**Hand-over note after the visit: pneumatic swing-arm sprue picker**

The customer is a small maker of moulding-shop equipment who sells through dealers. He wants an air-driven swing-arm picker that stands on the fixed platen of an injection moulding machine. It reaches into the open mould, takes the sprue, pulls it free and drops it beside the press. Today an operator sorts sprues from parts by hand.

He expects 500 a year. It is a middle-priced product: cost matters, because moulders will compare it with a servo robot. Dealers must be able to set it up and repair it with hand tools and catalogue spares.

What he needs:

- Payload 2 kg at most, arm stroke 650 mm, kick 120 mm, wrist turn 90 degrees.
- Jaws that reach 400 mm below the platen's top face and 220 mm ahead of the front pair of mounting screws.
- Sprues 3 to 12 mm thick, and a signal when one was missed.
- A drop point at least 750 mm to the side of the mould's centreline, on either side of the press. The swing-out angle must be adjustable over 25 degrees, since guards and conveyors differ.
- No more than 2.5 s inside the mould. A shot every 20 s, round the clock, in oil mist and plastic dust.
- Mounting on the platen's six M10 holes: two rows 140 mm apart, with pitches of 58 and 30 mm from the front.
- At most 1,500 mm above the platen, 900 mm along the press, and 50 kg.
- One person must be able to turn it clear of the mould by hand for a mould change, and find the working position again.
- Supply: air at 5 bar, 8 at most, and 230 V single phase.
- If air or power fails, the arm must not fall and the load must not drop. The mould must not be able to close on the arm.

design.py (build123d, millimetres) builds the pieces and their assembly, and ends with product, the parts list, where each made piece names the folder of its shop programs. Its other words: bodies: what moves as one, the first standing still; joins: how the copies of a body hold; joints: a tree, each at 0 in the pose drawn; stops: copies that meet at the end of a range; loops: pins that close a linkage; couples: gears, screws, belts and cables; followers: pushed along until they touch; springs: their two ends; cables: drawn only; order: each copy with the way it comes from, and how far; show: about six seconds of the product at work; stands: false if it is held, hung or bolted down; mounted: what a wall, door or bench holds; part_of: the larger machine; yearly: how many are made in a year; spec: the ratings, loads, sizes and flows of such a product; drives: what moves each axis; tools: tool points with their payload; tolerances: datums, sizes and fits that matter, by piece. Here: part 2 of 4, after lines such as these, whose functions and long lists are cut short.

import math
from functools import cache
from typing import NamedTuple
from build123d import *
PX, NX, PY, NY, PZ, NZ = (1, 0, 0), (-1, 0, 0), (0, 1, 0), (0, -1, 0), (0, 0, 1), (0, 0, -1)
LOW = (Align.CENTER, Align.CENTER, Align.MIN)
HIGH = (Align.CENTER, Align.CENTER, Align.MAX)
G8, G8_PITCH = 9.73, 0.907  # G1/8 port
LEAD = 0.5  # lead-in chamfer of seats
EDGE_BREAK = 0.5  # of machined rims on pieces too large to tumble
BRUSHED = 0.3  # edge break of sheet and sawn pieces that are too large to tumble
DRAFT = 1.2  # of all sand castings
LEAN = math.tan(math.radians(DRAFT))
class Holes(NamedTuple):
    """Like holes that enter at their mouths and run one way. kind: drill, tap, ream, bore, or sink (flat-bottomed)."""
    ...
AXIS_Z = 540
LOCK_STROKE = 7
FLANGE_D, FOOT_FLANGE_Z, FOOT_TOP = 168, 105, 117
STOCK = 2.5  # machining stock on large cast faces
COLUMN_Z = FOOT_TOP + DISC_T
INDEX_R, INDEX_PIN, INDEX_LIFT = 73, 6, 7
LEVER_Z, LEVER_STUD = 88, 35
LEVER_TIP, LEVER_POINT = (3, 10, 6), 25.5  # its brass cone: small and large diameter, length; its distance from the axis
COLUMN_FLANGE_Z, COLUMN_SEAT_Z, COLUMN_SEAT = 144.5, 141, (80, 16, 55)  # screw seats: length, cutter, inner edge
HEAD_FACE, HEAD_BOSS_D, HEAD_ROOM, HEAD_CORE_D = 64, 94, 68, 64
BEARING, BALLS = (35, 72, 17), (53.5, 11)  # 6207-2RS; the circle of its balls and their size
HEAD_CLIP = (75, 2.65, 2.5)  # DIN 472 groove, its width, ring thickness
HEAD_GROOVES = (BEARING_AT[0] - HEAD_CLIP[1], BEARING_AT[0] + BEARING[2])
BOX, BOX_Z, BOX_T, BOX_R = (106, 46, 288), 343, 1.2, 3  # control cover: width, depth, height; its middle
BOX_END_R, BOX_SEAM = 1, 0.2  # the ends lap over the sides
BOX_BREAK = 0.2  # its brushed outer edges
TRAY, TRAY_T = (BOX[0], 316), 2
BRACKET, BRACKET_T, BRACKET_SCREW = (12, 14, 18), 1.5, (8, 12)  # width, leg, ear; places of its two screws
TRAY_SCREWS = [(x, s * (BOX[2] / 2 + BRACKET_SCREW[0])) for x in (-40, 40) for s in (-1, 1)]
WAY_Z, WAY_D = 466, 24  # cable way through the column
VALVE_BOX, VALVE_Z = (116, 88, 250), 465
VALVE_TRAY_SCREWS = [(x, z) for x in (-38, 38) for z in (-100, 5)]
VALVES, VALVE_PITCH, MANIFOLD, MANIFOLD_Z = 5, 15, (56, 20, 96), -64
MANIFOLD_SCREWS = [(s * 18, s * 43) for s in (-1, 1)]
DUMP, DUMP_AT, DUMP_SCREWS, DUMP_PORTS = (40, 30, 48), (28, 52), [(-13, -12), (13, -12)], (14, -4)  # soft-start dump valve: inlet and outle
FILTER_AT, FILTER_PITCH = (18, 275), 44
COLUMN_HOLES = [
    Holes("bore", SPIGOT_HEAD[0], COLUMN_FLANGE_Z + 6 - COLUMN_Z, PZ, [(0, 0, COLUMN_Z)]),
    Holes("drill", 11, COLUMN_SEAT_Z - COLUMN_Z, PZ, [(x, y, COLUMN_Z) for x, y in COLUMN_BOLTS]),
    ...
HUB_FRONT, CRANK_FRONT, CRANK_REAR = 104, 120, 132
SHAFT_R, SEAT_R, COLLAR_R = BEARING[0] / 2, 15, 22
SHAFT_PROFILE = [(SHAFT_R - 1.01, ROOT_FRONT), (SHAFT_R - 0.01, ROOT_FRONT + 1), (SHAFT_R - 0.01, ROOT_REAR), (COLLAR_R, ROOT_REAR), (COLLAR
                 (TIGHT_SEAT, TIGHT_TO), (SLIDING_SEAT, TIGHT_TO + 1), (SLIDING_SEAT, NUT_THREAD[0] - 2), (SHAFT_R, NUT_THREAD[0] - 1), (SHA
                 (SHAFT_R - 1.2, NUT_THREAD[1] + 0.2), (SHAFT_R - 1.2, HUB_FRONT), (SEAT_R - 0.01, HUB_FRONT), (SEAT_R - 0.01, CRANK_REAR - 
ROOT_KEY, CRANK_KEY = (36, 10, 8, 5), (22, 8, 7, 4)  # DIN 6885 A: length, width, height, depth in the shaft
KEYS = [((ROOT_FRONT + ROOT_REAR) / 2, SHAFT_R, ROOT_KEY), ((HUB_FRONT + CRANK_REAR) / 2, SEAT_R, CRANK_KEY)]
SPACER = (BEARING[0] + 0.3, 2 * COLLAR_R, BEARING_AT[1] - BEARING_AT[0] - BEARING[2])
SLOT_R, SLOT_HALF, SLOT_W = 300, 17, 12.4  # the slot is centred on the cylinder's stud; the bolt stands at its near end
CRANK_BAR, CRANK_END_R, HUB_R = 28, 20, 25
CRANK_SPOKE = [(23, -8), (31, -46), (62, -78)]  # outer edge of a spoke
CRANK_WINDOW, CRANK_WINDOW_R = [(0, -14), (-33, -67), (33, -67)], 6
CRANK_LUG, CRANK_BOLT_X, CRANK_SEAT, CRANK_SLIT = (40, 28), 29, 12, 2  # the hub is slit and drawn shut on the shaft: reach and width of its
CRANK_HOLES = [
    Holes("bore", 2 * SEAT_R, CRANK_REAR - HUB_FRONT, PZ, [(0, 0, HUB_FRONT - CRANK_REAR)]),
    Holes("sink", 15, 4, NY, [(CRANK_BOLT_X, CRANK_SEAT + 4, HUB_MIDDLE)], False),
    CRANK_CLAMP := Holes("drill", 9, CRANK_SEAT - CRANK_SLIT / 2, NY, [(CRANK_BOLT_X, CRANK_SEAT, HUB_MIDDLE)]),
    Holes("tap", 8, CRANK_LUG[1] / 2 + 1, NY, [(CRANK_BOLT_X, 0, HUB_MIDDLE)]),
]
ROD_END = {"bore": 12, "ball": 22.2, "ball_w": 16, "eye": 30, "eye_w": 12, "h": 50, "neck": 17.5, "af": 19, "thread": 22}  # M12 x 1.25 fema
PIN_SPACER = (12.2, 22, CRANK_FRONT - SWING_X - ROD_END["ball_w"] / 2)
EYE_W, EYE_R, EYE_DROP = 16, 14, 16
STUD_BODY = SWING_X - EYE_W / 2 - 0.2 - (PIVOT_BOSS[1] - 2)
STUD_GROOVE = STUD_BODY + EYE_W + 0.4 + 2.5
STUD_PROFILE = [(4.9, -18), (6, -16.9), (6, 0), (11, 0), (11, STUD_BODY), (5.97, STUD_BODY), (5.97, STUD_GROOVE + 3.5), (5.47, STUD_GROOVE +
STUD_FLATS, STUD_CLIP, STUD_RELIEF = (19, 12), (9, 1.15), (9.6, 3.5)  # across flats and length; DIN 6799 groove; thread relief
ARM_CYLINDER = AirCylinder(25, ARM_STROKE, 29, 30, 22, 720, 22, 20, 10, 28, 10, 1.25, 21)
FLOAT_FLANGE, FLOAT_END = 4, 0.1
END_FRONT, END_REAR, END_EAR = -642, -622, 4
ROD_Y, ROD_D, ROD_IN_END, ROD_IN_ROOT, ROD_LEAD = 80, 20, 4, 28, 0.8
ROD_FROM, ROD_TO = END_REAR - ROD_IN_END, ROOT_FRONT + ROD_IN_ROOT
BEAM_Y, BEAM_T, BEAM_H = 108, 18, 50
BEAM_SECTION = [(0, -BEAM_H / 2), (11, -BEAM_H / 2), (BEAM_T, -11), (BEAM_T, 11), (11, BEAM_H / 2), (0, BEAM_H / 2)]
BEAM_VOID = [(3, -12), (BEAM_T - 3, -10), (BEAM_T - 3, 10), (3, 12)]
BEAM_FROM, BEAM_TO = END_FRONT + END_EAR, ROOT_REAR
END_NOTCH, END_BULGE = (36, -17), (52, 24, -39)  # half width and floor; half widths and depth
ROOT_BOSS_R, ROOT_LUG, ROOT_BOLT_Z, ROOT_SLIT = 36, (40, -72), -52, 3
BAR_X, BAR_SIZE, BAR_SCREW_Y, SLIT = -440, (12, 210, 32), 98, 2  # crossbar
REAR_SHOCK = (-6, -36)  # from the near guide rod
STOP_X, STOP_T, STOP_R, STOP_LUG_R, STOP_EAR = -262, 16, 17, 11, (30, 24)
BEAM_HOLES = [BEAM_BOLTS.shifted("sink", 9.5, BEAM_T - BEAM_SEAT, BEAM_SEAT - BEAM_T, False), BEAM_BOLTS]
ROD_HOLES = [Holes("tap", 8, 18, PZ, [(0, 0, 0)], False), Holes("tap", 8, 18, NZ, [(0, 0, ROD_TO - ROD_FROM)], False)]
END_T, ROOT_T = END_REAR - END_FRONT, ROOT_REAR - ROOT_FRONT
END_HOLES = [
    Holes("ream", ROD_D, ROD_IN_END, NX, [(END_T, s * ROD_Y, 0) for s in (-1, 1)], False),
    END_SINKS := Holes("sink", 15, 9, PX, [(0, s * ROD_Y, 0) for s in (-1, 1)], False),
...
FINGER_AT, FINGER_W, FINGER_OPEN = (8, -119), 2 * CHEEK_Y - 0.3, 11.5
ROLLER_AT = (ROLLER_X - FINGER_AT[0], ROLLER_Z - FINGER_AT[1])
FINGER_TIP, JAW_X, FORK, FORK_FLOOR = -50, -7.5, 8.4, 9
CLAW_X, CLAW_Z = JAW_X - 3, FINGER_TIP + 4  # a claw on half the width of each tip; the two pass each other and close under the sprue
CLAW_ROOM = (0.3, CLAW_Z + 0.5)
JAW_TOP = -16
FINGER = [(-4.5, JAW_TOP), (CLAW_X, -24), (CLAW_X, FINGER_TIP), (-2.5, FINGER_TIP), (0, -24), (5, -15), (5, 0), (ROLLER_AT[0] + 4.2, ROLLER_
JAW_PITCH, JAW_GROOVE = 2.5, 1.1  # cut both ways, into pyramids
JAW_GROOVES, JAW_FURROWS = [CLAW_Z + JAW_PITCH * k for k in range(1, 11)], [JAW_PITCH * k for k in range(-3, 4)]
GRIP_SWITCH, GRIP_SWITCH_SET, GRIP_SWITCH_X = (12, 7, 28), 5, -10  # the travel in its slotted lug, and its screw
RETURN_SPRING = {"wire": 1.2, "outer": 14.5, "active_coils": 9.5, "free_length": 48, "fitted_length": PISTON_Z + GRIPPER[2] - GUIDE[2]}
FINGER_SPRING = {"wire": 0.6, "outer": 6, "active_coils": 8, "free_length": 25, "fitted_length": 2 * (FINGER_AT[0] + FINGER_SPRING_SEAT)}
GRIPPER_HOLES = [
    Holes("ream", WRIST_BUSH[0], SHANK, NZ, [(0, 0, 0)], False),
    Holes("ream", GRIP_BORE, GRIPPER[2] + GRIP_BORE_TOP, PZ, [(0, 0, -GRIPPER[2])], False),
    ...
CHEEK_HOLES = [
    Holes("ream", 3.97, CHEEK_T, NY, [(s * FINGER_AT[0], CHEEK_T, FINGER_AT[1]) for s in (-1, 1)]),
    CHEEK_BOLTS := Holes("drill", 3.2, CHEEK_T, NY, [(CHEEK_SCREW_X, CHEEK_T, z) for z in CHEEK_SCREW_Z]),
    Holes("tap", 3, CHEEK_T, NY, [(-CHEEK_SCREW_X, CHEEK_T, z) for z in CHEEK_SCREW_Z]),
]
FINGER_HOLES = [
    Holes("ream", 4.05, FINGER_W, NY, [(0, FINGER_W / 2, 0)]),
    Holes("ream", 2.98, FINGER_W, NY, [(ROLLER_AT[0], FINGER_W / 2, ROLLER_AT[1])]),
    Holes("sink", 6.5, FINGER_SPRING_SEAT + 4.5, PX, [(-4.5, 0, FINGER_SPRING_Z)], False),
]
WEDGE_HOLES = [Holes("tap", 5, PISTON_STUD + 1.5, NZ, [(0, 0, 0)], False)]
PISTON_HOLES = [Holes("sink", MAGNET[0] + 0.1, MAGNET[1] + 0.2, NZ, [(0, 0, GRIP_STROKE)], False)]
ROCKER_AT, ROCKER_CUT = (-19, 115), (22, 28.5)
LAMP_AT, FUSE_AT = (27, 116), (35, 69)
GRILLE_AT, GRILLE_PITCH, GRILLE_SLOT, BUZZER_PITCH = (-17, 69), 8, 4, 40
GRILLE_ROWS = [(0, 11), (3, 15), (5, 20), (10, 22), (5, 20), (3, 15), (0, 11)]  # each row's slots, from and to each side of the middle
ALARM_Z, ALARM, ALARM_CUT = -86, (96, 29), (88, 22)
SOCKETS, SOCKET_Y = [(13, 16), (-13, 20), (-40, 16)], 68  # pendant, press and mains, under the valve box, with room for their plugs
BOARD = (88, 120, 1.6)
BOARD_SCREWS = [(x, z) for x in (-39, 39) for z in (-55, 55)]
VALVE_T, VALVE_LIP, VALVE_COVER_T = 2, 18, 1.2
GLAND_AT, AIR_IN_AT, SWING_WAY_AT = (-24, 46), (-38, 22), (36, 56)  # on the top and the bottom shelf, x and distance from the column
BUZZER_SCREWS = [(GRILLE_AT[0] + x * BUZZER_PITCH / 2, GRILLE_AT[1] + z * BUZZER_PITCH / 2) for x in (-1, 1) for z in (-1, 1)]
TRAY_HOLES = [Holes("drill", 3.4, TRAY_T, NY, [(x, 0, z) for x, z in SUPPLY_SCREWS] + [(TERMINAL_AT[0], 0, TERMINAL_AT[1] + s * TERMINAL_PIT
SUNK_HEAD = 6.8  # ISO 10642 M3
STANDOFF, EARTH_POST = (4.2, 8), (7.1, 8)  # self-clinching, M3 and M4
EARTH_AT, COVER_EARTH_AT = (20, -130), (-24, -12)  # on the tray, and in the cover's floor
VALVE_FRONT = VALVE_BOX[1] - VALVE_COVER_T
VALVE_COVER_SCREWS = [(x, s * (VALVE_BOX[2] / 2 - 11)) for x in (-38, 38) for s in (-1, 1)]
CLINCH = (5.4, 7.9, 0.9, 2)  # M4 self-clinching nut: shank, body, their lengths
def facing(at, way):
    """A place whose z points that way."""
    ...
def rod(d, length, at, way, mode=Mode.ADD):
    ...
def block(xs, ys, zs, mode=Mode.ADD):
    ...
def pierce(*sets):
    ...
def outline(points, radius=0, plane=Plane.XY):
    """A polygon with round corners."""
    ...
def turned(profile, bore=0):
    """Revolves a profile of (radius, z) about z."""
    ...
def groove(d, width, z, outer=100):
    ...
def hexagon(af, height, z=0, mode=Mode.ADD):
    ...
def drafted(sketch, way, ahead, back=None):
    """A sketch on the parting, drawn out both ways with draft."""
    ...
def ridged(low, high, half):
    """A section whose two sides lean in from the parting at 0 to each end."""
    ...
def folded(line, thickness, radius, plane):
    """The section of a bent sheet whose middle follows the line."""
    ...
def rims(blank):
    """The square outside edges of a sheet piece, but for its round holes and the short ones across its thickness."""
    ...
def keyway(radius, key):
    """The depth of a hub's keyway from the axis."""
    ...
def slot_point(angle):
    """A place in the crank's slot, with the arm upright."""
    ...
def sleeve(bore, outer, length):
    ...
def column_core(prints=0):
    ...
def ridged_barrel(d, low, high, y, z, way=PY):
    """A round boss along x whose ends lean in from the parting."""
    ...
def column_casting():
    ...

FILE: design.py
def make_column():
    with BuildPart() as column:
        add(column_casting())
        add(column_core(10), mode=Mode.SUBTRACT)
        block((-200, 200), (-200, 200), (COLUMN_Z, 700), Mode.INTERSECT)
        for s in (-1, 1):
            block((s * HEAD_FACE, s * 80), (-60, 60), (AXIS_Z - 60, AXIS_Z + 60), Mode.SUBTRACT)
            with BuildSketch(Plane((0, s * COLUMN_SEAT[2], COLUMN_SEAT_Z + COLUMN_SEAT[1] / 2), x_dir=PX, z_dir=(0, s, 0))):
                SlotCenterToCenter(*COLUMN_SEAT[:2])
            extrude(amount=40, mode=Mode.SUBTRACT)
        pierce(*COLUMN_HOLES, HEAD_BORE.turned_round()._replace(depth=2 * LEAD))
        for x in HEAD_GROOVES:
            rod(*HEAD_CLIP[:2], (x, 0, AXIS_Z), PX, Mode.SUBTRACT)
        chamfer([e for e in column.edges().filter_by(GeomType.CIRCLE) if e.is_closed and round(2 * e.radius) in (FLANGE_D, HEAD_BOSS_D)
                 and (e.arc_center.Z < COLUMN_Z + 1 or abs(e.arc_center.X) > HEAD_FACE - 1)], EDGE_BREAK)
    return column.part


# ================================================================ swing drive (turned pieces lie along their own z)
def make_swing_shaft():
    with BuildPart() as shaft:
        turned(SHAFT_PROFILE)
        for z, radius, key in KEYS:
            with BuildSketch(Plane((0, radius - key[3], z), x_dir=PZ, z_dir=PY)):
                SlotOverall(*key[:2])
            extrude(amount=key[2], mode=Mode.SUBTRACT)
    return shaft.part


def make_bearing_spacer():
    return sleeve(*SPACER)


def make_pin_spacer():
    return sleeve(*PIN_SPACER)


def make_pivot_stud():
    with BuildPart() as stud:
        turned(STUD_PROFILE)
        groove(*STUD_CLIP, STUD_GROOVE)
        groove(*STUD_RELIEF, -STUD_RELIEF[1])
        for s in (-1, 1):
            block((s * STUD_FLATS[0] / 2, s * 20), (-20, 20), (STUD_BODY - STUD_FLATS[1], STUD_BODY), Mode.SUBTRACT)
    return stud.part


def crank_slot(width, plane=Plane.XY):
    with BuildSketch(plane) as slot:
        SlotArc(Edge.make_three_point_arc(*[slot_point(a) for a in (-SLOT_HALF, 0, SLOT_HALF)]), width)
    return slot.sketch


@cache
def crank_casting():
    """The slotted bar and the hub stand proud of the two spokes. z = 0 is the rear face."""
    middle, proud = (CRANK_FRONT - CRANK_REAR) / 2, (CRANK_REAR - CRANK_FRONT) / 2 + 1.5
    parting = Plane.XY.offset(middle)
    with BuildSketch(parting) as spokes:
        with BuildLine():
            ThreePointArc(*CRANK_SPOKE)
            ThreePointArc(*[(-y, z) for y, z in CRANK_SPOKE])
            for y, z in (CRANK_SPOKE[0], CRANK_SPOKE[2]):
                Line((-y, z), (y, z))
        make_face()
    with BuildSketch(parting) as bar:
        add(crank_slot(CRANK_BAR))
        with Locations(slot_point(-SLOT_HALF), slot_point(SLOT_HALF)):
            Circle(CRANK_END_R)
        fillet([v for v in bar.vertices() if abs(v.X) < slot_point(SLOT_HALF)[0] - 5], 20)
    with BuildSketch(parting) as hub:
        Circle(HUB_R)
        with Locations((CRANK_LUG[0] / 2, 0)):
            RectangleRounded(*CRANK_LUG, 4)
        fillet([v for v in hub.vertices() if 0 < v.X < HUB_R - 1], 5)
    with BuildPart() as crank:
        add(drafted(spokes.sketch, PZ, -middle - 1))
        for way in (PZ, NZ):
            extrude(outline(CRANK_WINDOW, CRANK_WINDOW_R, parting), -middle, dir=way, taper=-DRAFT, mode=Mode.SUBTRACT)
        add(drafted(bar.sketch, PZ, proud))
        add(drafted(hub.sketch, PZ, proud, CRANK_REAR - HUB_FRONT + middle + 1.5))
    return crank.part


def make_crank():
    with BuildPart() as crank:
        add(crank_casting())
        block((-150, 150), (-150, 50), (HUB_FRONT - CRANK_REAR, 0), Mode.INTERSECT)
        block((-150, 150), (-150, -2 * HUB_R), (-50, CRANK_FRONT - CRANK_REAR), Mode.SUBTRACT)
        extrude(crank_slot(SLOT_W), -30, dir=PZ, mode=Mode.SUBTRACT)
        pierce(*CRANK_HOLES)
        block((0, 2 * CRANK_LUG[0]), (-CRANK_SLIT / 2, CRANK_SLIT / 2), (-50, 0), Mode.SUBTRACT)
        block((-CRANK_KEY[1] / 2, CRANK_KEY[1] / 2), (0, keyway(SEAT_R, CRANK_KEY)), (-50, 0), Mode.SUBTRACT)
    return crank.part


# ================================================================ frame
@cache
def root_casting():
    with BuildSketch(Plane.YZ.offset(ROOT_T / 2)) as shape:
        Rectangle(2 * (BEAM_Y + STOCK), BEAM_H)
        Circle(ROOT_BOSS_R)
        with Locations((0, ROOT_LUG[1] / 2)):
            RectangleRounded(ROOT_LUG[0], -ROOT_LUG[1], 10)
        fillet([v for v in shape.vertices() if abs(v.X) < ROOT_BOSS_R and ROOT_LUG[1] / 2 < v.Y < ROOT_BOSS_R], 5)
    return drafted(shape.sketch, PX, ROOT_T / 2 + STOCK)


def make_root_bracket():
    with BuildPart() as root:
        add(root_casting())
        block((0, ROOT_T), (-BEAM_Y, BEAM_Y), (-100, 100), Mode.INTERSECT)
        pierce(*ROOT_HOLES)
        block((0, ROOT_T), (-ROOT_SLIT / 2, ROOT_SLIT / 2), (-100, 0), Mode.SUBTRACT)
        block((0, ROOT_T), (-ROOT_KEY[1] / 2, ROOT_KEY[1] / 2), (0, keyway(SHAFT_R, ROOT_KEY)), Mode.SUBTRACT)
    return root.part


@cache
def end_plate_casting():
    """Cranked under the kick cylinder, with an ear over the end of each beam."""
    half = [(END_BULGE[1], END_BULGE[2]), (END_BULGE[0], -BEAM_H / 2), *[(BEAM_Y + y, z) for y, z in BEAM_SECTION[1:5]], (END_NOTCH[0] + 6, BEAM_H / 2), (END_NOTCH[0] - 12, END_NOTCH[1])]
    with BuildSketch(Plane.YZ.offset(END_EAR)) as shape:
        add(outline(half + [(-y, z) for y, z in half[::-1]]))
        fillet([v for v in shape.vertices() if abs(v.X) < BEAM_Y and v.Y < -BEAM_H / 2 + 1], 30)
        fillet([v for v in shape.vertices() if abs(v.X) < END_NOTCH[0] and abs(v.Y - END_NOTCH[1]) < 1], 20)
        fillet([v for v in shape.vertices() if abs(v.X) < BEAM_Y and v.Y > BEAM_H / 2 - 1], 8)
        fillet([v for v in shape.vertices() if abs(v.X) > BEAM_Y], 3)
    return drafted(shape.sketch, PX, END_T - END_EAR + 1.5, END_EAR)


def make_end_plate():
    with BuildPart() as plate:
        add(end_plate_casting())
        block((END_T, 50), (-150, 150), (-50, 50), Mode.SUBTRACT)
        for s in (-1, 1):
            block((END_EAR, 50), (s * BEAM_Y, s * 150), (-50, 50), Mode.SUBTRACT)
        pierce(*END_HOLES)
    return plate.part


def beam_section(plane=Plane.XY):
    with BuildSketch(plane) as shape:
        add(outline(BEAM_SECTION, 2))
        add(outline(BEAM_VOID, 2), mode=Mode.SUBTRACT)
    return shape.sketch


def make_beam():
    with BuildPart() as beam:
        extrude(beam_section(Plane.YZ), BEAM_TO - BEAM_FROM, dir=PX)
        chamfer(beam.faces().filter_by(Axis.X).edges(), BRUSHED)
        pierce(*BEAM_HOLES)
        chamfer(beam.edges().filter_by(GeomType.ELLIPSE), BRUSHED)
    return beam.part


def make_guide_rod():
    with BuildPart() as guide:
        Cylinder(ROD_D / 2, ROD_TO - ROD_FROM, align=LOW)  # h6
        chamfer(guide.edges().filter_by(GeomType.CIRCLE), ROD_LEAD)
        pierce(*ROD_HOLES)
    return guide.part


def crossbar_outline():
    with BuildSketch(Plane.YZ) as shape:
        RectangleRounded(*BAR_SIZE[1:], 2)
    return shape.sketch


def make_crossbar():
    with BuildPart() as bar:
        extrude(crossbar_outline(), BAR_SIZE[0])
        pierce(*BAR_HOLES)
        for s in (-1, 1):
            block((0, BAR_SIZE[0]), (s * ROD_Y, s * BAR_SIZE[1]), (-SLIT / 2, SLIT / 2), Mode.SUBTRACT)
    return bar.part


def kick_stop_outline():
    with BuildSketch(Plane.YZ) as shape:
        Circle(STOP_R)
        with Locations((STOP_EAR[0] / 2, 0)):
            RectangleRounded(*STOP_EAR, 2)
        SlotCenterPoint((REAR_SHOCK[0] / 2, REAR_SHOCK[1] / 2), REAR_SHOCK, 2 * STOP_LUG_R)
        fillet([v for v in shape.vertices() if abs(math.hypot(v.X, v.Y) - STOP_R) < 0.01 and abs(v.Y) > 1], 4.5)
    return shape.sketch


def make_kick_stop():
    with BuildPart() as stop:
        extrude(kick_stop_outline(), STOP_T)
        pierce(*STOP_HOLES)
        block((0, STOP_T), (0, 2 * STOP_EAR[0]), (-SLIT / 2, SLIT / 2), Mode.SUBTRACT)
    return stop.part


# ================================================================ carriage
def carriage_cores(prints=0):
    return [Pos(0, s * ROD_Y, 0) * Rot(0, 90, 0) * Cylinder(HOUSING_CORE / 2, 2 * (HOUSING_HALF + STOCK + prints), mode=Mode.PRIVATE) for s in (-1, 1)]


@cache
def carriage_casting():
    lug_y, lug_z = REAR_SHOCK[0] - ROD_Y, REAR_SHOCK[1]
    with BuildPart() as lug:
        rod(2 * LUG_R - 2, 60, (-30, lug_y, lug_z), PX)
        extrude(outline([(lug_y - LUG_R + 1, lug_z), (-WEB_Y, lug_z - LUG_R + 1), (-WEB_Y, 0), (lug_y - LUG_R + 1 - 2 * -lug_z * LEAN, 0)], plane=Plane.YZ), 30, both=True)
        extrude(outline(ridged(*LUG_X, 60), plane=Plane.XZ), 120, both=True, mode=Mode.INTERSECT)
    with BuildPart() as carriage:
        add(drafted(outline(CARRIAGE_SECTION, 4), PZ, CARRIAGE_H + STOCK))
        for s in (-1, 1):
            add(ridged_barrel(HOUSING_D, -HOUSING_HALF - STOCK, HOUSING_HALF + 2, s * ROD_Y, 0, PZ))
        add(lug.part)
    return carriage.part


def make_carriage():
    with BuildPart() as carriage:
        add(carriage_casting())
        add(carriage_cores(5), mode=Mode.SUBTRACT)
        block((-HOUSING_HALF, 100), (-150, 150), (-CARRIAGE_H, CARRIAGE_H), Mode.INTERSECT)
        block((-60, BRIDGE_X), (-BRIDGE_HALF, BRIDGE_HALF), (-80, 80), Mode.SUBTRACT)
        block((-BLOCK[0], 0), BLOCK_SEAT, (-80, 80), Mode.SUBTRACT)
        block((WEB_END, 40), (-80, -50), (-80, -HOUSING_D / 2 - 2), Mode.SUBTRACT)
        block((-60, 60), (-80, LEG_SEAT_Y), (LEG_SEAT_Z, 80), Mode.SUBTRACT)
        pierce(*CARRIAGE_HOLES)
        for s in (-1, 1):
            rod(*CIRCLIP[:2], (CIRCLIP[3] - HOUSING_HALF, s * ROD_Y, 0), PX, Mode.SUBTRACT)
    return carriage.part


def make_bush_spacer():
    return sleeve(*BUSH_SPACER)


def float_bush(size):
    """The flange lies under z = 0."""
    with BuildPart() as bush:
        turned(size.profile)
        for s in (-1, 1):
            block((-20, 20), (s * size.flats / 2, s * 20), (-FLOAT_FLANGE, 0), Mode.SUBTRACT)
        pierce(size.thread)
    return bush.part


def make_kick_float_bush():
    return float_bush(KICK_FLOAT)


def make_arm_float_bush():
    return float_bush(ARM_FLOAT)


def flat_plate(points, thickness, holes, radius=3, plane=Plane.XY):
    """A laser-cut plate. holes: (diameter, places)."""
    with BuildPart() as plate:
        with BuildSketch(plane):
            add(outline(points, radius))
            for d, places in holes:
                with Locations(*places):
                    Circle(d / 2, mode=Mode.SUBTRACT)
        extrude(amount=thickness)
    return plate.part


def make_cylinder_plate():
    return flat_plate(CYLINDER_PLATE, CYLINDER_PLATE_T, [(5.5, CYLINDER_PLATE_SCREWS), (ARM_CYLINDER.nose_d + 0.3, [ARM_CYLINDER_AT])])


def make_conduit_plate():
    return flat_plate(CONDUIT_PLATE, CONDUIT_PLATE_T, [(5.5, CONDUIT_SCREWS), (32.5, [CONDUIT_AT])], 6)


def make_lock_plate():
    with BuildPart() as plate:
        add(flat_plate(LOCK_PLATE, LOCK_PLATE_T, [(5.5, LOCK_PLATE_SCREWS), (4.5, LOCK_SCREWS)], plane=Plane.YZ))
        with BuildSketch(Plane.YZ):
            with Locations(*SENSOR_SCREWS):
                SlotCenterToCenter(SENSOR_SET, 3.4, rotation=90)
        extrude(amount=LOCK_PLATE_T, mode=Mode.SUBTRACT)
    return plate.part


def chain_bracket_blank():
    """A leg on the carriage, a step outward, and a trough in which the chain's fixed run lies."""
    t, web, leg = TROUGH_T, CHAIN_OUT - TROUGH_T / 2, LEG_SEAT_Y - TROUGH_T / 2
    flat, sides = TROUGH_W / 2 - 2 * t, TROUGH_Z[0] + 3 * t
    with BuildPart() as bracket:
        extrude(folded([(leg, LEG_SEAT_Z + 2), (leg, TROUGH_Z[0]), (web, TROUGH_Z[0]), (web, TROUGH_Z[1])], t, t, Plane.YZ.offset(CHAIN_X)), flat, both=True)
        extrude(outline([(LEG_FLARE[0], LEG_SEAT_Z + 2), LEG_FLARE[:2], (CHAIN_X - flat, LEG_FLARE[2]), (CHAIN_X - flat, LEG_SEAT_Z + 2)], plane=Plane.XZ.offset(-LEG_SEAT_Y)), t, dir=NY)
        left, right = CHAIN_X - (TROUGH_W - t) / 2, CHAIN_X + (TROUGH_W - t) / 2
        extrude(folded([(left, web + TROUGH_SIDE), (left, web), (right, web), (right, web + TROUGH_SIDE)], t, t, Plane.XY.offset(sides)), TROUGH_Z[1] - sides, dir=PZ)
        extrude(outline([(web + 3 * t, TROUGH_Z[1]), (web + TROUGH_SIDE, TROUGH_Z[1] - TROUGH_NOSE), (web + TROUGH_SIDE, TROUGH_Z[1])], plane=Plane.YZ), 100, dir=PX, mode=Mode.SUBTRACT)
        with BuildSketch(Plane.XY.offset(TROUGH_Z[0])):
            with Locations((CHAIN_X, CHAIN_OUT + 6 + TROUGH_WAY[0] / 2)):
                SlotOverall(*TROUGH_WAY, rotation=90)
        extrude(amount=t, both=True, mode=Mode.SUBTRACT)
        pierce(Holes("drill", 5.5, t, NY, [(x, LEG_SEAT_Y, z) for x, z in LEG_SCREWS]), Holes("drill", 4.5, t, NY, [(x, CHAIN_OUT, z) for x, screw in FIXED_SCREWS for z in (screw, TROUGH_TIE_Z)]))
    return bracket.part


def make_chain_bracket():
    with BuildPart() as bracket:
        add(chain_bracket_blank())
        chamfer([e for e in rims(bracket.part) if not TROUGH_Z[0] + TROUGH_T < e.center().Z < TROUGH_Z[0] + 4 * TROUGH_T], BRUSHED)
    return bracket.part


# ================================================================ arm
def profile_section(plane=Plane.XY):
    with BuildSketch(plane) as shape:
        with Locations((PROFILE[0] / 2, 0)):
            RectangleRounded(*PROFILE, 1)
        add(outline(PROFILE_VOID, 1), mode=Mode.SUBTRACT)
    return shape.sketch


def make_arm_profile():
    with BuildPart() as profile:
        extrude(profile_section(Plane.XY.offset(PROFILE_FROM)), PROFILE_TO - PROFILE_FROM, dir=PZ)
        chamfer(profile.faces().sort_by(Axis.Z)[-1].edges(), BRUSHED)
        pierce(*PROFILE_HOLES)
    return profile.part


def make_chain_plate():
    with BuildPart() as plate:
        with BuildSketch(Plane.XZ) as shape:
            Polygon(*CHAIN_PLATE, align=None)
            fillet([v for v in shape.vertices() if v.X > 1], CHAIN_PLATE_LOBE)
            fillet([v for v in shape.vertices() if v.X < 1], 2)
            with Locations(*CHAIN_PLATE_SCREWS, *MOVING_SCREWS):
                Circle(2.25, mode=Mode.SUBTRACT)
        extrude(amount=CHAIN_PLATE_T)
    return plate.part


def depth_stop_outline():
    half = DEPTH_BLOCK[1] / 2
    return outline([(DEPTH_LUG[0], 0), (DEPTH_LUG[0], -DEPTH_LUG[1]), (-half, -DEPTH_LUG[1]), (-half, -DEPTH_BLOCK[2]), (half, -DEPTH_BLOCK[2]), (half, 0)], 3.2, Plane.YZ.offset(-DEPTH_BACK))


def make_depth_stop():
    with BuildPart() as stop:
        extrude(depth_stop_outline(), DEPTH_BLOCK[0], dir=NX)
        block((-RAIL[1], 0), DEPTH_SLOT, (-50, 0), Mode.SUBTRACT)
        pierce(*DEPTH_HOLES)
    return stop.part


def make_tip_plate():
    with BuildPart() as plate:
        extrude(outline(TIP_PLATE, 3), TIP_PLATE_T, dir=PZ)
        block((-50, 50), [ARM_CYLINDER_AT[1] + s * TIP_CHANNEL[0] / 2 for s in (-1, 1)], (0, TIP_CHANNEL[1]), Mode.SUBTRACT)
        pierce(*TIP_HOLES)
    return plate.part


# ================================================================ wrist
def wrist_outline(y):
    front, back = WRIST_X
    return outline([(front, 0), (front, WRIST_EDGE - WRIST_H), (front + WRIST_EDGE, -WRIST_H), (back, -WRIST_H), (back, 0)], plane=Plane.XZ.offset(-y))


def make_wrist_housing():
    with BuildPart() as housing:
        extrude(wrist_outline(-WRIST_HALF), 2 * WRIST_HALF, dir=PY)
        pierce(*WRIST_HOLES, RACK_BORE.turned_round()._replace(depth=2 * RACK_BORE.lead_length))
    return housing.part


def wrist_cap(side):
    with BuildPart() as cap:
        extrude(wrist_outline(0), CAP_T, dir=(0, side, 0))
        pierce(*cap_holes(side))
        with Locations(facing((RACK_X, 0, RACK_Z), (0, side, 0))):
            add(sleeve(*CAP_GROOVE), mode=Mode.SUBTRACT)
    return cap.part


def make_near_cap():
    return wrist_cap(-1)


def make_far_cap():
    return wrist_cap(1)


def make_wrist_hood():
    front, low = WRIST_X[0] - HOOD_T / 2, -WRIST_H - HOOD_T / 2
    with BuildPart() as hood:
        extrude(folded([(front, 0), (front, low), (WRIST_X[1], low)], HOOD_T, WRIST_EDGE, Plane.XZ), HOOD_HALF, both=True)
        with BuildSketch(Plane.YZ.offset(front)):
            RectangleRounded(HOOD_WINDOW[0], 2 * HOOD_WINDOW[1], 4)
            with Locations(*HOOD_SCREWS):
                Circle(1.7)
        extrude(amount=HOOD_T, both=True, mode=Mode.SUBTRACT)
        rod(WRIST_BUSH[0] + 4, 2 * HOOD_T, (0, 0, -WRIST_H), NZ, Mode.SUBTRACT)
    return hood.part


def make_wrist_bush():
    with BuildPart() as bush:
        turned(BUSH_PROFILE, WRIST_BUSH[0])
    return bush.part

def pinion_section(z):
    """Involute teeth, 20 degrees, one of them on +x."""
    base, root, tip = PITCH_R * math.cos(math.radians(20)), PITCH_R - 1.25 * MODULE, PITCH_R + MODULE

    def half_tooth(r):
        pressure = math.acos(base / max(r, base))
        return (math.pi * MODULE / 2 - BACKLASH) / (2 * PITCH_R) + math.tan(math.radians(20)) - math.radians(20) - math.tan(pressure) + pressure

    def point(r, tooth, side):
        angle = 2 * math.pi * tooth / PINION_TEETH + side * half_tooth(r)
        return r * math.cos(angle), r * math.sin(angle)

    with BuildSketch(Plane.XY.offset(z)) as shape:
        with BuildLine():
            for k in range(PINION_TEETH):
                for side in (-1, 1):
                    Line(point(root, k, side), point(base, k, side))
                    ThreePointArc(*[point(r, k, side) for r in (base, PITCH_R, tip)])
                RadiusArc(point(tip, k, -1), point(tip, k, 1), -tip)
                RadiusArc(point(root, k, 1), point(root, k + 1, -1), -root)
        make_face()
    return shape.sketch


def make_wrist_pinion():
    with BuildPart() as pinion:
        turned([p for p in PINION_PROFILE if p[0] < WRIST_BUSH[0] / 2])
        extrude(pinion_section(-PINION_FACE / 2), PINION_FACE, dir=PZ)
        (inner, low), (outer, high) = TOOTH_LEAD
        revolve(outline([(inner - 1, low - 1), (outer + 1, low - 1), (outer + 1, high + 1)], plane=Plane.XZ), Axis.Z, mode=Mode.SUBTRACT)
        block((-PINION_FLAT[0], -20), (-20, 20), [PINION_LOW + (SHANK + s * PINION_FLAT[1]) / 2 for s in (-1, 1)], Mode.SUBTRACT)
    return pinion.part


def make_rack_piston():
    slope, half = math.tan(math.radians(20)), math.pi * MODULE / 4
    with BuildPart() as rack:
        turned(RACK_PROFILE)
        pierce(*RACK_HOLES)
        for s in (-1, 1):
            groove(*RACK_GROOVE, s * RACK_RING_AT - RACK_GROOVE[1] / 2)
            block((-20, RACK_RELIEF), (-20, 20), (s * RACK_GAP_Z[0], s * RACK_FLAT / 2), Mode.SUBTRACT)
        block((-20, RACK_LINE - MODULE), (-20, 20), (-RACK_FLAT / 2, RACK_FLAT / 2), Mode.SUBTRACT)
        with BuildSketch(Plane.XZ):
            for z in RACK_GAP_Z:
                add(outline([(RACK_LINE + depth, z + s * (half - depth * slope)) for depth, s in ((-MODULE, -1), (1.25 * MODULE, -1), (1.25 * MODULE, 1), (-MODULE, 1))]))
        extrude(amount=RACK_D, both=True, mode=Mode.SUBTRACT)
    return rack.part


# ================================================================ gripper
def make_gripper_body():
    with BuildPart() as body:
        Box(*GRIPPER, align=HIGH)
        for s in (-1, 1):
            block((-20, 20), (s * CHEEK_Y, s * 20), (CHEEK_FROM, -100), Mode.SUBTRACT)
        pierce(*GRIPPER_HOLES)
    return body.part


def make_gripper_piston():
    with BuildPart() as piston:
        turned(PISTON_PROFILE)
        groove(*PISTON_GROOVE, PISTON_RING_AT - PISTON_GROOVE[1] / 2)
        groove(*PISTON_RELIEF, -PISTON_ROD - PISTON_RELIEF[1])
        pierce(*PISTON_HOLES)
    return piston.part


def make_rod_guide():
    with BuildPart() as guide:
        turned(GUIDE_PROFILE, GUIDE[0])
    return guide.part


def wedge_outline():
    tip = WEDGE[0] / 2 - (WEDGE[2] - WEDGE_LAND) * math.tan(math.radians(WEDGE_ANGLE))
    half = [(WEDGE[0] / 2, 0), (WEDGE[0] / 2, -WEDGE_LAND), (tip, -WEDGE[2])]
    return outline(half + [(-x, z) for x, z in half[::-1]], plane=Plane.XZ.offset(-WEDGE[1] / 2))


def make_wedge():
    with BuildPart() as wedge:
        extrude(wedge_outline(), WEDGE[1], dir=NY)
        pierce(*WEDGE_HOLES)
    return wedge.part


def make_cheek():
    half = GRIPPER[0] / 2
    with BuildPart() as cheek:
        extrude(outline([(-half, CHEEK_FROM), (-half, CHEEK_TO + 6), (5 - half, CHEEK_TO), (half - 5, CHEEK_TO), (half, CHEEK_TO + 6), (half, CHEEK_FROM)], 1.5, Plane.XZ), CHEEK_T, dir=PY)
        pierce(*CHEEK_HOLES)
    return cheek.part


def finger_outline():
    with BuildSketch(Plane.XZ.offset(-FINGER_W / 2)) as shape:
        add(outline(FINGER))
        fillet([v for v in shape.vertices() if v.Y > ROLLER_AT[1]], 3.5)
        fillet([v for v in shape.vertices() if FINGER_TIP + 1 < v.Y < -1 and v.X > JAW_X + 1], 4.5)
    return shape.sketch


def make_finger():
    """The pivot is the origin; the roller runs in the fork above it, the serrated jaw lies below."""
    with BuildPart() as finger:
        extrude(finger_outline(), FINGER_W, dir=NY)
        block((-20, 20), (-FORK / 2, FORK / 2), (FORK_FLOOR, 40), Mode.SUBTRACT)
        block((-20, JAW_X), (-20, 20), (CLAW_Z, JAW_TOP), Mode.SUBTRACT)
        block((-20, 20), (-20, CLAW_ROOM[0]), (FINGER_TIP, CLAW_ROOM[1]), Mode.SUBTRACT)
        with BuildSketch(Plane.XZ):
            with Locations(*[(JAW_X, z) for z in JAW_GROOVES]):
                RegularPolygon(JAW_GROOVE, 4)
        extrude(amount=FINGER_W, both=True, mode=Mode.SUBTRACT)
        with BuildSketch(Plane.XY.offset(JAW_GROOVES[0])):
            with Locations(*[(JAW_X, y) for y in JAW_FURROWS]):
                RegularPolygon(JAW_GROOVE, 4)
        extrude(amount=JAW_TOP - JAW_GROOVES[0], mode=Mode.SUBTRACT)
        pierce(*FINGER_HOLES)
    return finger.part


def make_roller():
    return sleeve(*ROLLER)


def coil(spring):
    return sleeve(spring["outer"] - 2 * spring["wire"], spring["outer"], spring["fitted_length"])


def make_return_spring():
    return coil(RETURN_SPRING)


def make_finger_spring():
    return coil(FINGER_SPRING)


# ================================================================ control box and valve box
def control_tray_blank():
    corners = [(x * TRAY[0] / 2, z * TRAY[1] / 2) for x, z in ((-1, -1), (1, -1), (1, 1), (-1, 1))]
    with BuildPart() as tray:
        add(flat_plate(corners, TRAY_T, [(5.5, TRAY_SCREWS), (STANDOFF[0], BOARD_SCREWS), (EARTH_POST[0], [EARTH_AT]), (WAY_D, [(0, WAY_Z - BOX_Z)])], 3, Plane.XZ))
        pierce(*TRAY_HOLES)
        with Locations(*[facing(m, NY) for m in TRAY_HOLES[0].mouths]):
            Cone(SUNK_HEAD / 2, 1.7, SUNK_HEAD / 2 - 1.7, align=LOW, mode=Mode.SUBTRACT)
    return tray.part


def make_control_tray():
    with BuildPart() as tray:
        add(control_tray_blank())
        chamfer(rims(tray.part), BRUSHED)
    return tray.part


def control_cover_blank():
    """A pan whose rim lies on the tray at y = 0."""
    t, (w, depth, h) = BOX_T, BOX
    front, x, z, corner, end = t / 2 - depth, (w - t) / 2, (h - t) / 2, BOX_R + t, BOX_END_R + t
    with BuildPart() as cover:
        extrude(folded([(-x, 0), (-x, front), (x, front), (x, 0)], t, BOX_R, Plane.XY), h / 2 - end, both=True)
        extrude(folded([(0, -z), (front, -z), (front, z), (0, z)], t, BOX_END_R, Plane.YZ), w / 2 - corner, both=True)
        for s in (-1, 1):
            block((s * w / 2, s * (w / 2 - t)), (corner - depth, 0), (BOX_SEAM + t - h / 2, h / 2 - t - BOX_SEAM))
            block((-w / 2, w / 2), (end - depth, 0), (s * h / 2, s * (h / 2 - t)))
        with BuildSketch(Plane.XZ.offset(depth)):
            with Locations(ROCKER_AT):
                Rectangle(*ROCKER_CUT)
            with Locations((0, ALARM_Z)):
                Rectangle(*ALARM_CUT)
            for d, places in ((8.2, [LAMP_AT]), (12.5, [FUSE_AT]), (3.4, BUZZER_SCREWS)):
                with Locations(*places):
                    Circle(d / 2)
            for k, (inner, outer) in enumerate(GRILLE_ROWS):
                row = GRILLE_AT[1] + (k - 3) * GRILLE_PITCH
                with Locations(*[(GRILLE_AT[0] + s * (inner + outer) / 2, row) for s in ((-1, 1) if inner else (0,))]):
                    SlotOverall(outer - inner if inner else 2 * outer, GRILLE_SLOT)
        extrude(amount=-2 * t, mode=Mode.SUBTRACT)
        pierce(Holes("drill", EARTH_POST[0], t, PZ, [(*COVER_EARTH_AT, -h / 2)]),
               *[Holes("drill", CLINCH[0], t, (0, 0, -s), [(at, -BRACKET_SCREW[1], s * h / 2) for at, up in TRAY_SCREWS if up * s > 0]) for s in (-1, 1)])
    return cover.part


def make_control_cover():
    with BuildPart() as cover:
        add(control_cover_blank())
        edges = ShapeList(rims(cover.part))
        front, sides, ends = edges.group_by(Axis.Y)[0], edges.group_by(Axis.X), edges.group_by(Axis.Z)
        chamfer(list(dict.fromkeys([*front, *sides[0], *sides[-1], *ends[0], *ends[-1]])), BOX_BREAK)
    return cover.part


def make_cover_bracket():
    """The leg lies on y = 0, the ear on z = 0."""
    t = BRACKET_T
    with BuildPart() as bracket:
        extrude(folded([(-t / 2, BRACKET[1]), (-t / 2, t / 2), (-BRACKET[2], t / 2)], t, 1, Plane.YZ), BRACKET[0] / 2, both=True)
        pierce(Holes("drill", 5.5, t, NY, [(0, 0, BRACKET_SCREW[0])]), Holes("drill", 4.5, t, PZ, [(0, -BRACKET_SCREW[1], 0)]))
    return bracket.part


def make_control_board():
    with BuildPart() as board:
        with BuildSketch():
            RectangleRounded(*BOARD[:2], 2)
            with Locations(*BOARD_SCREWS):
                Circle(1.6, mode=Mode.SUBTRACT)
        extrude(amount=BOARD[2])
    return board.part


def make_valve_tray():
    """A back on the column at y = 0, two shelves, and two lips for the cover."""
    t, z = VALVE_T, (VALVE_BOX[2] - VALVE_T) / 2
    lip = VALVE_FRONT - t / 2
    with BuildPart() as tray:
        extrude(folded([(lip, VALVE_LIP - z), (lip, -z), (t / 2, -z), (t / 2, z), (lip, z), (lip, z - VALVE_LIP)], t, t, Plane.YZ), VALVE_BOX[0] / 2 - 2.5, both=True)
        pierce(Holes("drill", 5.5, t, PY, [(x, 0, z) for x, z in VALVE_TRAY_SCREWS] + [(x, 0, MANIFOLD_Z + z) for x, z in MANIFOLD_SCREWS] + [(DUMP_AT[0] + x, 0, DUMP_AT[1] + z) for x, z in DUMP_SCREWS]),
               *[Holes("drill", d + 0.3, t, PZ, [(x, SOCKET_Y, -VALVE_BOX[2] / 2)]) for x, d in SOCKETS],
               Holes("drill", CLINCH[0], t, NY, [(x, VALVE_FRONT, z) for x, z in VALVE_COVER_SCREWS]),
               Holes("drill", WAY_D, t, PY, [(0, 0, WAY_Z - VALVE_Z)]),
               Holes("drill", 32.5, t, NZ, [(*GLAND_AT, VALVE_BOX[2] / 2)]),
               Holes("drill", WAY_D, t, PZ, [(*p, -VALVE_BOX[2] / 2) for p in (AIR_IN_AT, SWING_WAY_AT)]))
    return tray.part


def valve_cover_blank():
    t = VALVE_COVER_T
    x, front = (VALVE_BOX[0] - t) / 2, VALVE_BOX[1] - t / 2
    with BuildPart() as cover:
        extrude(folded([(-x, 1), (-x, front), (x, front), (x, 1)], t, t, Plane.XY), VALVE_BOX[2] / 2, both=True)
        pierce(Holes("drill", 4.5, t, NY, [(at, VALVE_BOX[1], z) for at, z in VALVE_COVER_SCREWS]))
    return cover.part


def make_valve_cover():
    with BuildPart() as cover:
        add(valve_cover_blank())
        chamfer(rims(cover.part), BRUSHED)
    return cover.part


# ================================================================ bought parts
CAP_HEAD = {3: (5.5, 2.5), 4: (7, 3), 5: (8.5, 4), 6: (10, 5), 8: (13, 6), 10: (16, 8), 12: (18, 10)}  # head, key
BUTTON_HEAD = {3: (5.7, 1.65, 2), 4: (7.6, 2.2, 2.5), 5: (9.5, 2.75, 3)}  # head, its height, key
FLOW_PORT, FLOW_OUT = 14, 22  # height and reach of a flow control's outlet
ELBOW_PORT, ELBOW_OUT = 12, 18.5
PORT_DEPTH = 5
REED, SWITCH_IN = 26, 40  # length of a swing switch; its middle from the barrel's end


@cache
def cap_screw(d, length):
    head, key = CAP_HEAD[d]
    with BuildPart() as screw:
        turned([(d / 2 - 0.1 * d, -length), (d / 2, 0.1 * d - length), (d / 2, 0), (head / 2, 0), (head / 2, 0.9 * d), (head / 2 - 0.1 * d, d)])
        hexagon(key, d, 0.45 * d, Mode.SUBTRACT)
    return screw.part


@cache
def button_screw(d, length):
    head, high, key = BUTTON_HEAD[d]
    with BuildPart() as screw:
        turned([(d / 2 - 0.1 * d, -length), (d / 2, 0.1 * d - length), (d / 2, 0), (head / 2, 0), (head / 2, 0.15 * high), (0.42 * head, 0.55 * high), (0.26 * head, high)])
        hexagon(key, d, 0.35 * high, Mode.SUBTRACT)
    return screw.part


def make_supply_screw():
    with BuildPart() as screw:
        turned([(1.5, -4), (1.5, -1.86), (3.36, 0)])
        hexagon(2, 2, -1.2, Mode.SUBTRACT)
    return screw.part


@cache
def nut(d, af, height):
    with BuildPart() as body:
        hexagon(af, height)
        revolve(outline([(d / 2, 0), (af / 2, 0), (0.58 * af, 0.045 * af), (0.58 * af, height - 0.045 * af), (af / 2, height), (d / 2, height)], plane=Plane.XZ), Axis.Z, mode=Mode.INTERSECT)
    return body.part


def make_clinch_nut():
    with BuildPart() as body:
        turned([(CLINCH[0] / 2, -CLINCH[2]), (CLINCH[0] / 2, 0), (CLINCH[1] / 2, 0), (CLINCH[1] / 2, CLINCH[3])], 4)
    return body.part


def pin(d, length):
    with BuildPart() as body:
        Cylinder(d / 2, length, align=LOW)
        chamfer(body.edges().filter_by(GeomType.CIRCLE), d / 12)
    return body.part


def o_ring(bore, cord):
    with BuildPart() as ring:
        Torus((bore + cord) / 2, cord / 2)
    return ring.part


def key(size):
    with BuildPart() as body:
        with BuildSketch():
            SlotOverall(*size[:2])
        extrude(amount=size[2])
    return body.part


def make_e_clip():
    with BuildPart() as clip:
        add(sleeve(STUD_CLIP[0], 18.5, 1.1))
        extrude(outline([(0, 3), (-3.8, 3), (-3.8, -3), (-7, -10), (7, -10), (3.8, -3), (3.8, 3)]), 1.1, dir=PZ, mode=Mode.SUBTRACT)
    return clip.part


def bore_clip(bore, outer, thickness):
    with BuildPart() as clip:
        add(sleeve(bore, outer, thickness))
        block((-outer / 14, outer / 14), (0, outer), (0, thickness), Mode.SUBTRACT)
    return clip.part


def make_bearing_inner():
    with BuildPart() as ring:
        turned([(23, 0), (23, BEARING[2])], BEARING[0])
        with Locations((0, 0, BEARING[2] / 2)):
            Torus(BALLS[0] / 2, BALLS[1] / 2 + 0.05, mode=Mode.SUBTRACT)
    return ring.part


def make_bearing_outer():
    """With its balls and the two seals, which lie below the faces."""
    with BuildPart() as ring:
        add(sleeve(61, BEARING[1], BEARING[2]))
        with Locations((0, 0, 0.6)):
            add(sleeve(46.2, 61, BEARING[2] - 1.2))
        with Locations((0, 0, BEARING[2] / 2)):
            Torus(BALLS[0] / 2, BALLS[1] / 2)
    return ring.part


def make_shaft_nut():
    with BuildPart() as body:
        turned([(22, 0), (26, 2.3), (26, 8)], BEARING[0])
        with PolarLocations(26, 4):
            Box(4, 5, 20, mode=Mode.SUBTRACT)
    return body.part


def make_lever():
    with BuildPart() as lever:
        for x, z, wide, high in ((0, 25, 15.5, 12.5), (28, 31, 13.5, 10.5), (60, 43, 15, 10), (92, 49, 17, 10)):
            with BuildSketch(Plane((x, 0, z), x_dir=PY, z_dir=PX)):
                Ellipse(wide / 2, high / 2)
        loft()
        point, dog, shoulder = LEVER_TIP[0] / 2, LEVER_TIP[1] / 2, LEVER_TIP[2] - LEVER_STUD
        turned([(point, -LEVER_STUD), (dog, dog - point - LEVER_STUD), (dog, shoulder), (6, shoulder + 1), (6, 0), (9.25, 0), (9.25, 9), (12.5, 9), (11, 34), (9, 36)])
    return lever.part


def make_plunger_body():
    with BuildPart() as body:
        Cylinder(5, 15, align=HIGH)
        hexagon(12, 6)
        rod(INDEX_PIN + 0.1, 30, (0, 0, -20), PZ, Mode.SUBTRACT)
        rod(8, INDEX_LIFT + 2, (0, 0, -13), PZ, Mode.SUBTRACT)
    return body.part


def make_plunger_pin():
    tip = FOOT_TOP - INDEX_LIFT + 1 - COLUMN_FLANGE_Z
    with BuildPart() as body:
        turned([(INDEX_PIN / 2 - 0.5, tip), (INDEX_PIN / 2, tip + 0.5), (INDEX_PIN / 2, -13), (3.9, -13), (3.9, -11), (INDEX_PIN / 2, -11), (INDEX_PIN / 2, 14)])
        with Locations(facing((0, 0, 23), PX)):
            Torus(12, 1.2)
    return body.part


def cylinder_ports(c, rear_side=1):
    """Where the front and the rear port open, and which way along y."""
    return [((0, c.cap_d / 2, -c.cap / 2), 1), ((0, rear_side * c.cap_d / 2, c.cap / 2 - c.length), rear_side)]


def cylinder_body(c, rear_side=1, eye=False):
    """The shoulder behind the nose lies on z = 0; the rod points to +z."""
    cap, tube = c.cap_d / 2, c.tube / 2
    with BuildPart() as body:
        turned([(cap - 1, -c.length), (cap, 1 - c.length), (cap, c.cap - c.length), (tube, c.cap - c.length), (tube, -c.cap), (cap, -c.cap), (cap, -1), (cap - 1, 0),
                (c.nose_d / 2, 0), (c.nose_d / 2, c.nose - 1), (c.nose_d / 2 - 1, c.nose)])
        rod(c.bore, c.length - 2 * c.cap, (0, 0, -c.cap), NZ, Mode.SUBTRACT)
        rod(c.rod + 0.1, c.cap + c.nose, (0, 0, -c.cap), PZ, Mode.SUBTRACT)
        for at, side in cylinder_ports(c, rear_side):
            rod(G8, PORT_DEPTH + 1, at, (0, -side, 0), Mode.SUBTRACT)
        if eye:
            block((-EYE_W / 2, EYE_W / 2), (-EYE_R, EYE_R), (-c.length - EYE_DROP, -c.length))
            rod(2 * EYE_R, EYE_W, (-EYE_W / 2, 0, -c.length - EYE_DROP), PX)
            rod(12, EYE_W, (-EYE_W / 2, 0, -c.length - EYE_DROP), PX, Mode.SUBTRACT)
    return body.part


def cylinder_rod(c):
    """With its piston, drawn in."""
    low, high, end = c.cap - c.length + 0.03, -c.cap - c.stroke - 0.03, c.out + c.threaded
    with BuildPart() as body:
        turned([(c.bore / 2 - 0.05, low), (c.bore / 2 - 0.05, high), (c.rod / 2, high), (c.rod / 2, c.out - 0.5), (c.thread / 2, c.out), (c.thread / 2, end - 0.8), (c.thread / 2 - 0.8, end)])
    return body.part


def make_rod_end():
    e = ROD_END
    with BuildPart() as body:
        rod(e["eye"], e["eye_w"], (-e["eye_w"] / 2, 0, 0), PX)
        fillet(body.edges().filter_by(GeomType.CIRCLE), 1.8)
        turned([(e["neck"] / 2, -e["h"]), (e["neck"] / 2, -22), (5.8, -13)])
        hexagon(e["af"], 6.5, -e["h"])
        rod(12, e["thread"], (0, 0, -e["h"]), PZ, Mode.SUBTRACT)
        Sphere(e["ball"] / 2 + 0.03, mode=Mode.SUBTRACT)
    return body.part


def make_rod_end_ball():
    e = ROD_END
    with BuildPart() as ball:
        Sphere(e["ball"] / 2)
        Box(30, 30, e["ball_w"], mode=Mode.INTERSECT)
        Cylinder(e["bore"] / 2, 30, mode=Mode.SUBTRACT)
    return ball.part


def shock_body(s, double=False):
    """Threaded all along; its front face lies on z = 0."""
    with BuildPart() as body:
        turned([(s.d / 2 - 1, -s.length), (s.d / 2, 1 - s.length), (s.d / 2, -1), (s.d / 2 - 1, 0)])
        for z, inward in ((0, -1), (-s.length, 1))[:1 + double]:
            rod(s.rod + 0.1, 6, (0, 0, z), (0, 0, inward), Mode.SUBTRACT)
            rod(s.rod + 4, s.stroke + 5, (0, 0, z + 6 * inward), (0, 0, inward), Mode.SUBTRACT)
    return body.part


def shock_plunger(s):
    """Pressed home."""
    with BuildPart() as body:
        turned([(s.rod / 2 + 1.9, -s.stroke - 11), (s.rod / 2 + 1.9, -s.stroke - 6), (s.rod / 2, -s.stroke - 6), (s.rod / 2, 0), (s.cap_d / 2, 0), (s.cap_d / 2, s.cap - 1.5), (s.cap_d / 2 - 1.5, s.cap)])
    return body.part


def make_shock_knob():
    with BuildPart() as knob:
        turned([(5.5, 0), (5.5, 9), (4.5, 10)])
    return knob.part


def make_ball_bush():
    with BuildPart() as bush:
        add(sleeve(BUSH[0] + 0.02, *BUSH[1:]))
        for z in (5.75, BUSH[2] - 7.35):
            groove(30.5, 1.6, z)
    return bush.part


def rail_section(play=0):
    w, n, (_, low, high) = RAIL[0] / 2 + play, RAIL_WAIST[0] / 2 + play, RAIL_WAIST
    half = [(play, w), (1.2 - low, w), (-low, n), (-high, n), (-high - 1.5, w), (0.8 - RAIL[1] - play, w), (-RAIL[1] - play, w - 0.8)]
    return outline(half + [(x, -y) for x, y in half[::-1]])


def make_rail():
    with BuildPart() as rail:
        extrude(rail_section(), RAIL_L, dir=NZ)
        chamfer(rail.edges().group_by(Axis.Z)[-1], 0.4)
        heads = Holes("sink", 7.5, RAIL_SINK, PX, [(-RAIL[1], 0, z - PROFILE_TO) for z in RAIL_SCREWS], False)
        pierce(heads, heads.shifted("drill", 4.5, RAIL[1]))
    return rail.part


BLOCK_TAPS = Holes("tap", 4, 5, PX, [(-BLOCK[0], y * BLOCK_PITCH / 2, z * BLOCK_PITCH / 2) for y in (-1, 1) for z in (-1, 1)])
SEAL_L = 4
SEAL_TAPS = [Holes("tap", 3, 6, (0, 0, -s), [(-21.5, 0, s * (BLOCK[2] / 2 - SEAL_L))]) for s in (-1, 1)]


def make_rail_block():
    half = BLOCK[2] / 2 - SEAL_L
    with BuildPart() as body:
        block((-BLOCK[0], -BLOCK_GAP), (-BLOCK[1] / 2, BLOCK[1] / 2), (-BLOCK_STEEL / 2, BLOCK_STEEL / 2))
        block((1 - BLOCK[0], -BLOCK_GAP), (0.5 - BLOCK[1] / 2, BLOCK[1] / 2 - 0.5), (-half, half))
        extrude(rail_section(0.05), BLOCK[2], both=True, mode=Mode.SUBTRACT)
        pierce(BLOCK_TAPS, *SEAL_TAPS)
    return body.part


def make_block_seal():
    with BuildPart() as seal:
        block((1 - BLOCK[0], -BLOCK_GAP), (0.5 - BLOCK[1] / 2, BLOCK[1] / 2 - 0.5), (0, SEAL_L))
        extrude(rail_section(0.1), BLOCK[2], both=True, mode=Mode.SUBTRACT)
        rod(3.2, SEAL_L, (SEAL_TAPS[0].mouths[0][0], 0, 0), PZ, Mode.SUBTRACT)
    return seal.part


LOCK_HOLES = [Holes("tap", 4, 7, NX, [(LOCK[0] / 2, y - LOCK_AT[1], z - LOCK_AT[2]) for y, z in LOCK_SCREWS]), Holes("tap", 5, 5, NZ, [(0, -16, LOCK[2] / 2)])]


def make_lock_body():
    with BuildPart() as body:
        block((-LOCK[0] / 2, LOCK[0] / 2), (-LOCK[1], 0), (-LOCK[2] / 2, LOCK[2] / 2))
        chamfer(body.edges().filter_by(Axis.Y), 1.5)
        rod(LOCK_PIN + 0.1, LOCK[1], (0, 0, 0), NY, Mode.SUBTRACT)
        rod(14, LOCK_STROKE + 8, (0, -22, 0), NY, Mode.SUBTRACT)
        pierce(*LOCK_HOLES)
    return body.part


def make_lock_pin():
    """Sprung out; the knob on its tail draws it back by hand."""
    r, tail = LOCK_PIN / 2, -LOCK[1] - LOCK_TAIL
    with BuildPart() as body:
        turned([(8, tail - 8), (9, tail - 7), (9, tail), (r, tail), (r, -30), (6.9, -30), (6.9, -22), (r, -22), (r, LOCK_STROKE - 1), (r - 1, LOCK_STROKE)])
    return body.part


SENSOR_TAPS = Holes("tap", 3, 7, NX, [(0, y - SENSOR_AT[0], z - SENSOR_AT[1]) for y, z in SENSOR_SCREWS])


def make_arm_switch():
    with BuildPart() as body:
        block((-SENSOR[0], 0), (-SENSOR[1] / 2, SENSOR[1] / 2), (0, SENSOR[2]))
        chamfer(body.edges().filter_by(Axis.Z), 1)
        pierce(SENSOR_TAPS)
    return body.part


def make_grip_switch():
    with BuildPart() as body:
        block((-GRIP_SWITCH[0] / 2, GRIP_SWITCH[0] / 2), (0, GRIP_SWITCH[1]), (7 - GRIP_SWITCH[2], 7))
        block((GRIP_SWITCH_X - 4, 0), (0, GRIP_SWITCH[1]), (-7, 7))
        with BuildSketch(Plane.XZ), Locations((GRIP_SWITCH_X, 0)):
            SlotCenterToCenter(GRIP_SWITCH_SET, 3.2, rotation=90)
        extrude(amount=-GRIP_SWITCH[1], mode=Mode.SUBTRACT)
    return body.part


def tie(d):
    """Round a barrel and the tube or switch that lies along it, on +x."""
    with BuildPart() as band:
        for grow, mode in ((1.2, Mode.ADD), (0, Mode.SUBTRACT)):
            near, far, apart = d / 2 + grow, TUBE / 2 + grow, (d + TUBE) / 2
            c = (near - far) / apart
            s = math.sqrt(1 - c * c)
            with BuildSketch():
                Circle(near)
                with Locations((apart, 0)):
                    Circle(far)
                add(outline([(near * c, -near * s), (apart + far * c, -far * s), (apart + far * c, far * s), (near * c, near * s)]))
            extrude(amount=TIE_W / 2, both=True, mode=mode)
        block((apart + far + 0.5, apart + far + 5), (-3, 3), (-TIE_W / 2, TIE_W / 2))
    return band.part


def flat_tie(width, height, head):
    """Drawn round something flat that lies along x; its head stands on that side in y."""
    wide, thick = THIN_TIE
    with BuildPart() as band:
        with BuildSketch():
            SlotOverall(width + 2 * thick, height + 2 * thick)
            SlotOverall(width, height, mode=Mode.SUBTRACT)
            with Locations(((width - height) / 2 - 2, head * (height / 2 + thick + 1))):
                Rectangle(4, 3)
        extrude(amount=wide / 2, both=True)
    return band.part


def make_flow_control():
    """A banjo with a needle; the tube goes in from +x."""
    with BuildPart() as body:
        turned([(G8 / 2, -PORT_DEPTH), (G8 / 2, 0), (5.5, 0), (5.5, 5), (7, 5), (7, 22), (4.5, 23), (4.5, 27), (2.2, 27), (2.2, 31), (5, 31), (5, 37)])
        hexagon(12, 4, 0.5)
        rod(12, FLOW_OUT, (0, 0, FLOW_PORT), PX)
        rod(TUBE, 12, (FLOW_OUT, 0, FLOW_PORT), NX, Mode.SUBTRACT)
    return body.part


def small_elbow(needle=False):
    with BuildPart() as body:
        turned([(2.5, -4), (2.5, 0), (3.5, 0), (3.5, 4), (4.5, 4), (4.5, ELBOW_PORT + 4)])
        hexagon(8, 4)
        if needle:
            turned([(r, ELBOW_PORT + z) for r, z in ((3.5, 4), (3.5, 7), (1.5, 7), (1.5, 10), (3, 10), (3, 14))])
        rod(10.5, ELBOW_OUT, (0, 0, ELBOW_PORT), PX)
        rod(4, 12, (ELBOW_OUT, 0, ELBOW_PORT), NX, Mode.SUBTRACT)
        rod(2.5, ELBOW_OUT, (0, 0, ELBOW_PORT), PX, Mode.SUBTRACT)
        rod(2.5, ELBOW_PORT + 5.5, (0, 0, -4), PZ, Mode.SUBTRACT)
    return body.part


def make_conduit_gland():
    with BuildPart() as body:
        turned([(16, -11), (16, 0), (18.5, 0), (18.5, 24), (16.5, 27)], CONDUIT_D + 0.4)
        hexagon(39, 5)
        Cylinder(CONDUIT_D / 2 + 0.2, 20, mode=Mode.SUBTRACT)
    return body.part


def bushing(d, length, wall):
    with BuildPart() as body:
        turned([(d / 2, -length), (d / 2, 0), (d / 2 + 1.5, 0), (d / 2 + 1.5, 1.6)], d - 2 * wall)
    return body.part


CHAIN_TAPS = Holes("tap", 4, CHAIN_FLOOR, PY, [(s * CHAIN_SCREW[0], -CHAIN[1] / 2, CHAIN_SCREW[1]) for s in (-1, 1)])


def make_chain_end():
    with BuildPart() as body:
        Box(*CHAIN, CHAIN_END, align=LOW)
        fillet(body.edges().filter_by(Axis.Z), 1.5)
        block((CHAIN_WALL - CHAIN[0] / 2, CHAIN[0] / 2 - CHAIN_WALL), (CHAIN_FLOOR - CHAIN[1] / 2, CHAIN[1] / 2 - CHAIN_WALL), (0, CHAIN_END), Mode.SUBTRACT)
        pierce(CHAIN_TAPS)
    return body.part


def make_filter():
    """Filter-regulator on its bracket, which lies on y = 0; air comes in at +x."""
    with BuildPart() as body:
        block((-29, 29), (0, 3), (-50, 10))
        block((-20, 20), (3, 48), (-55, -15))
        with Locations((0, 28, 0)):
            add([Pos(0, 0, -15) * pin(28, 45), Pos(0, 0, -108) * pin(34, 54)])
        rod(36, 20, (0, 48, -35), PY)  # gauge
        rod(12, 28, (20, 28, -35), PX)  # G1/4 coupling plug
        rod(15, 20, (-20, 28, -35), NX)
        rod(15, 24, (-34, 28, -39), PZ)
        rod(8, 12, (-34, 28, -15), NZ, Mode.SUBTRACT)
        pierce(Holes("drill", 5.5, 3, PY, [(s * FILTER_PITCH / 2, 0, 0) for s in (-1, 1)]))
    return body.part
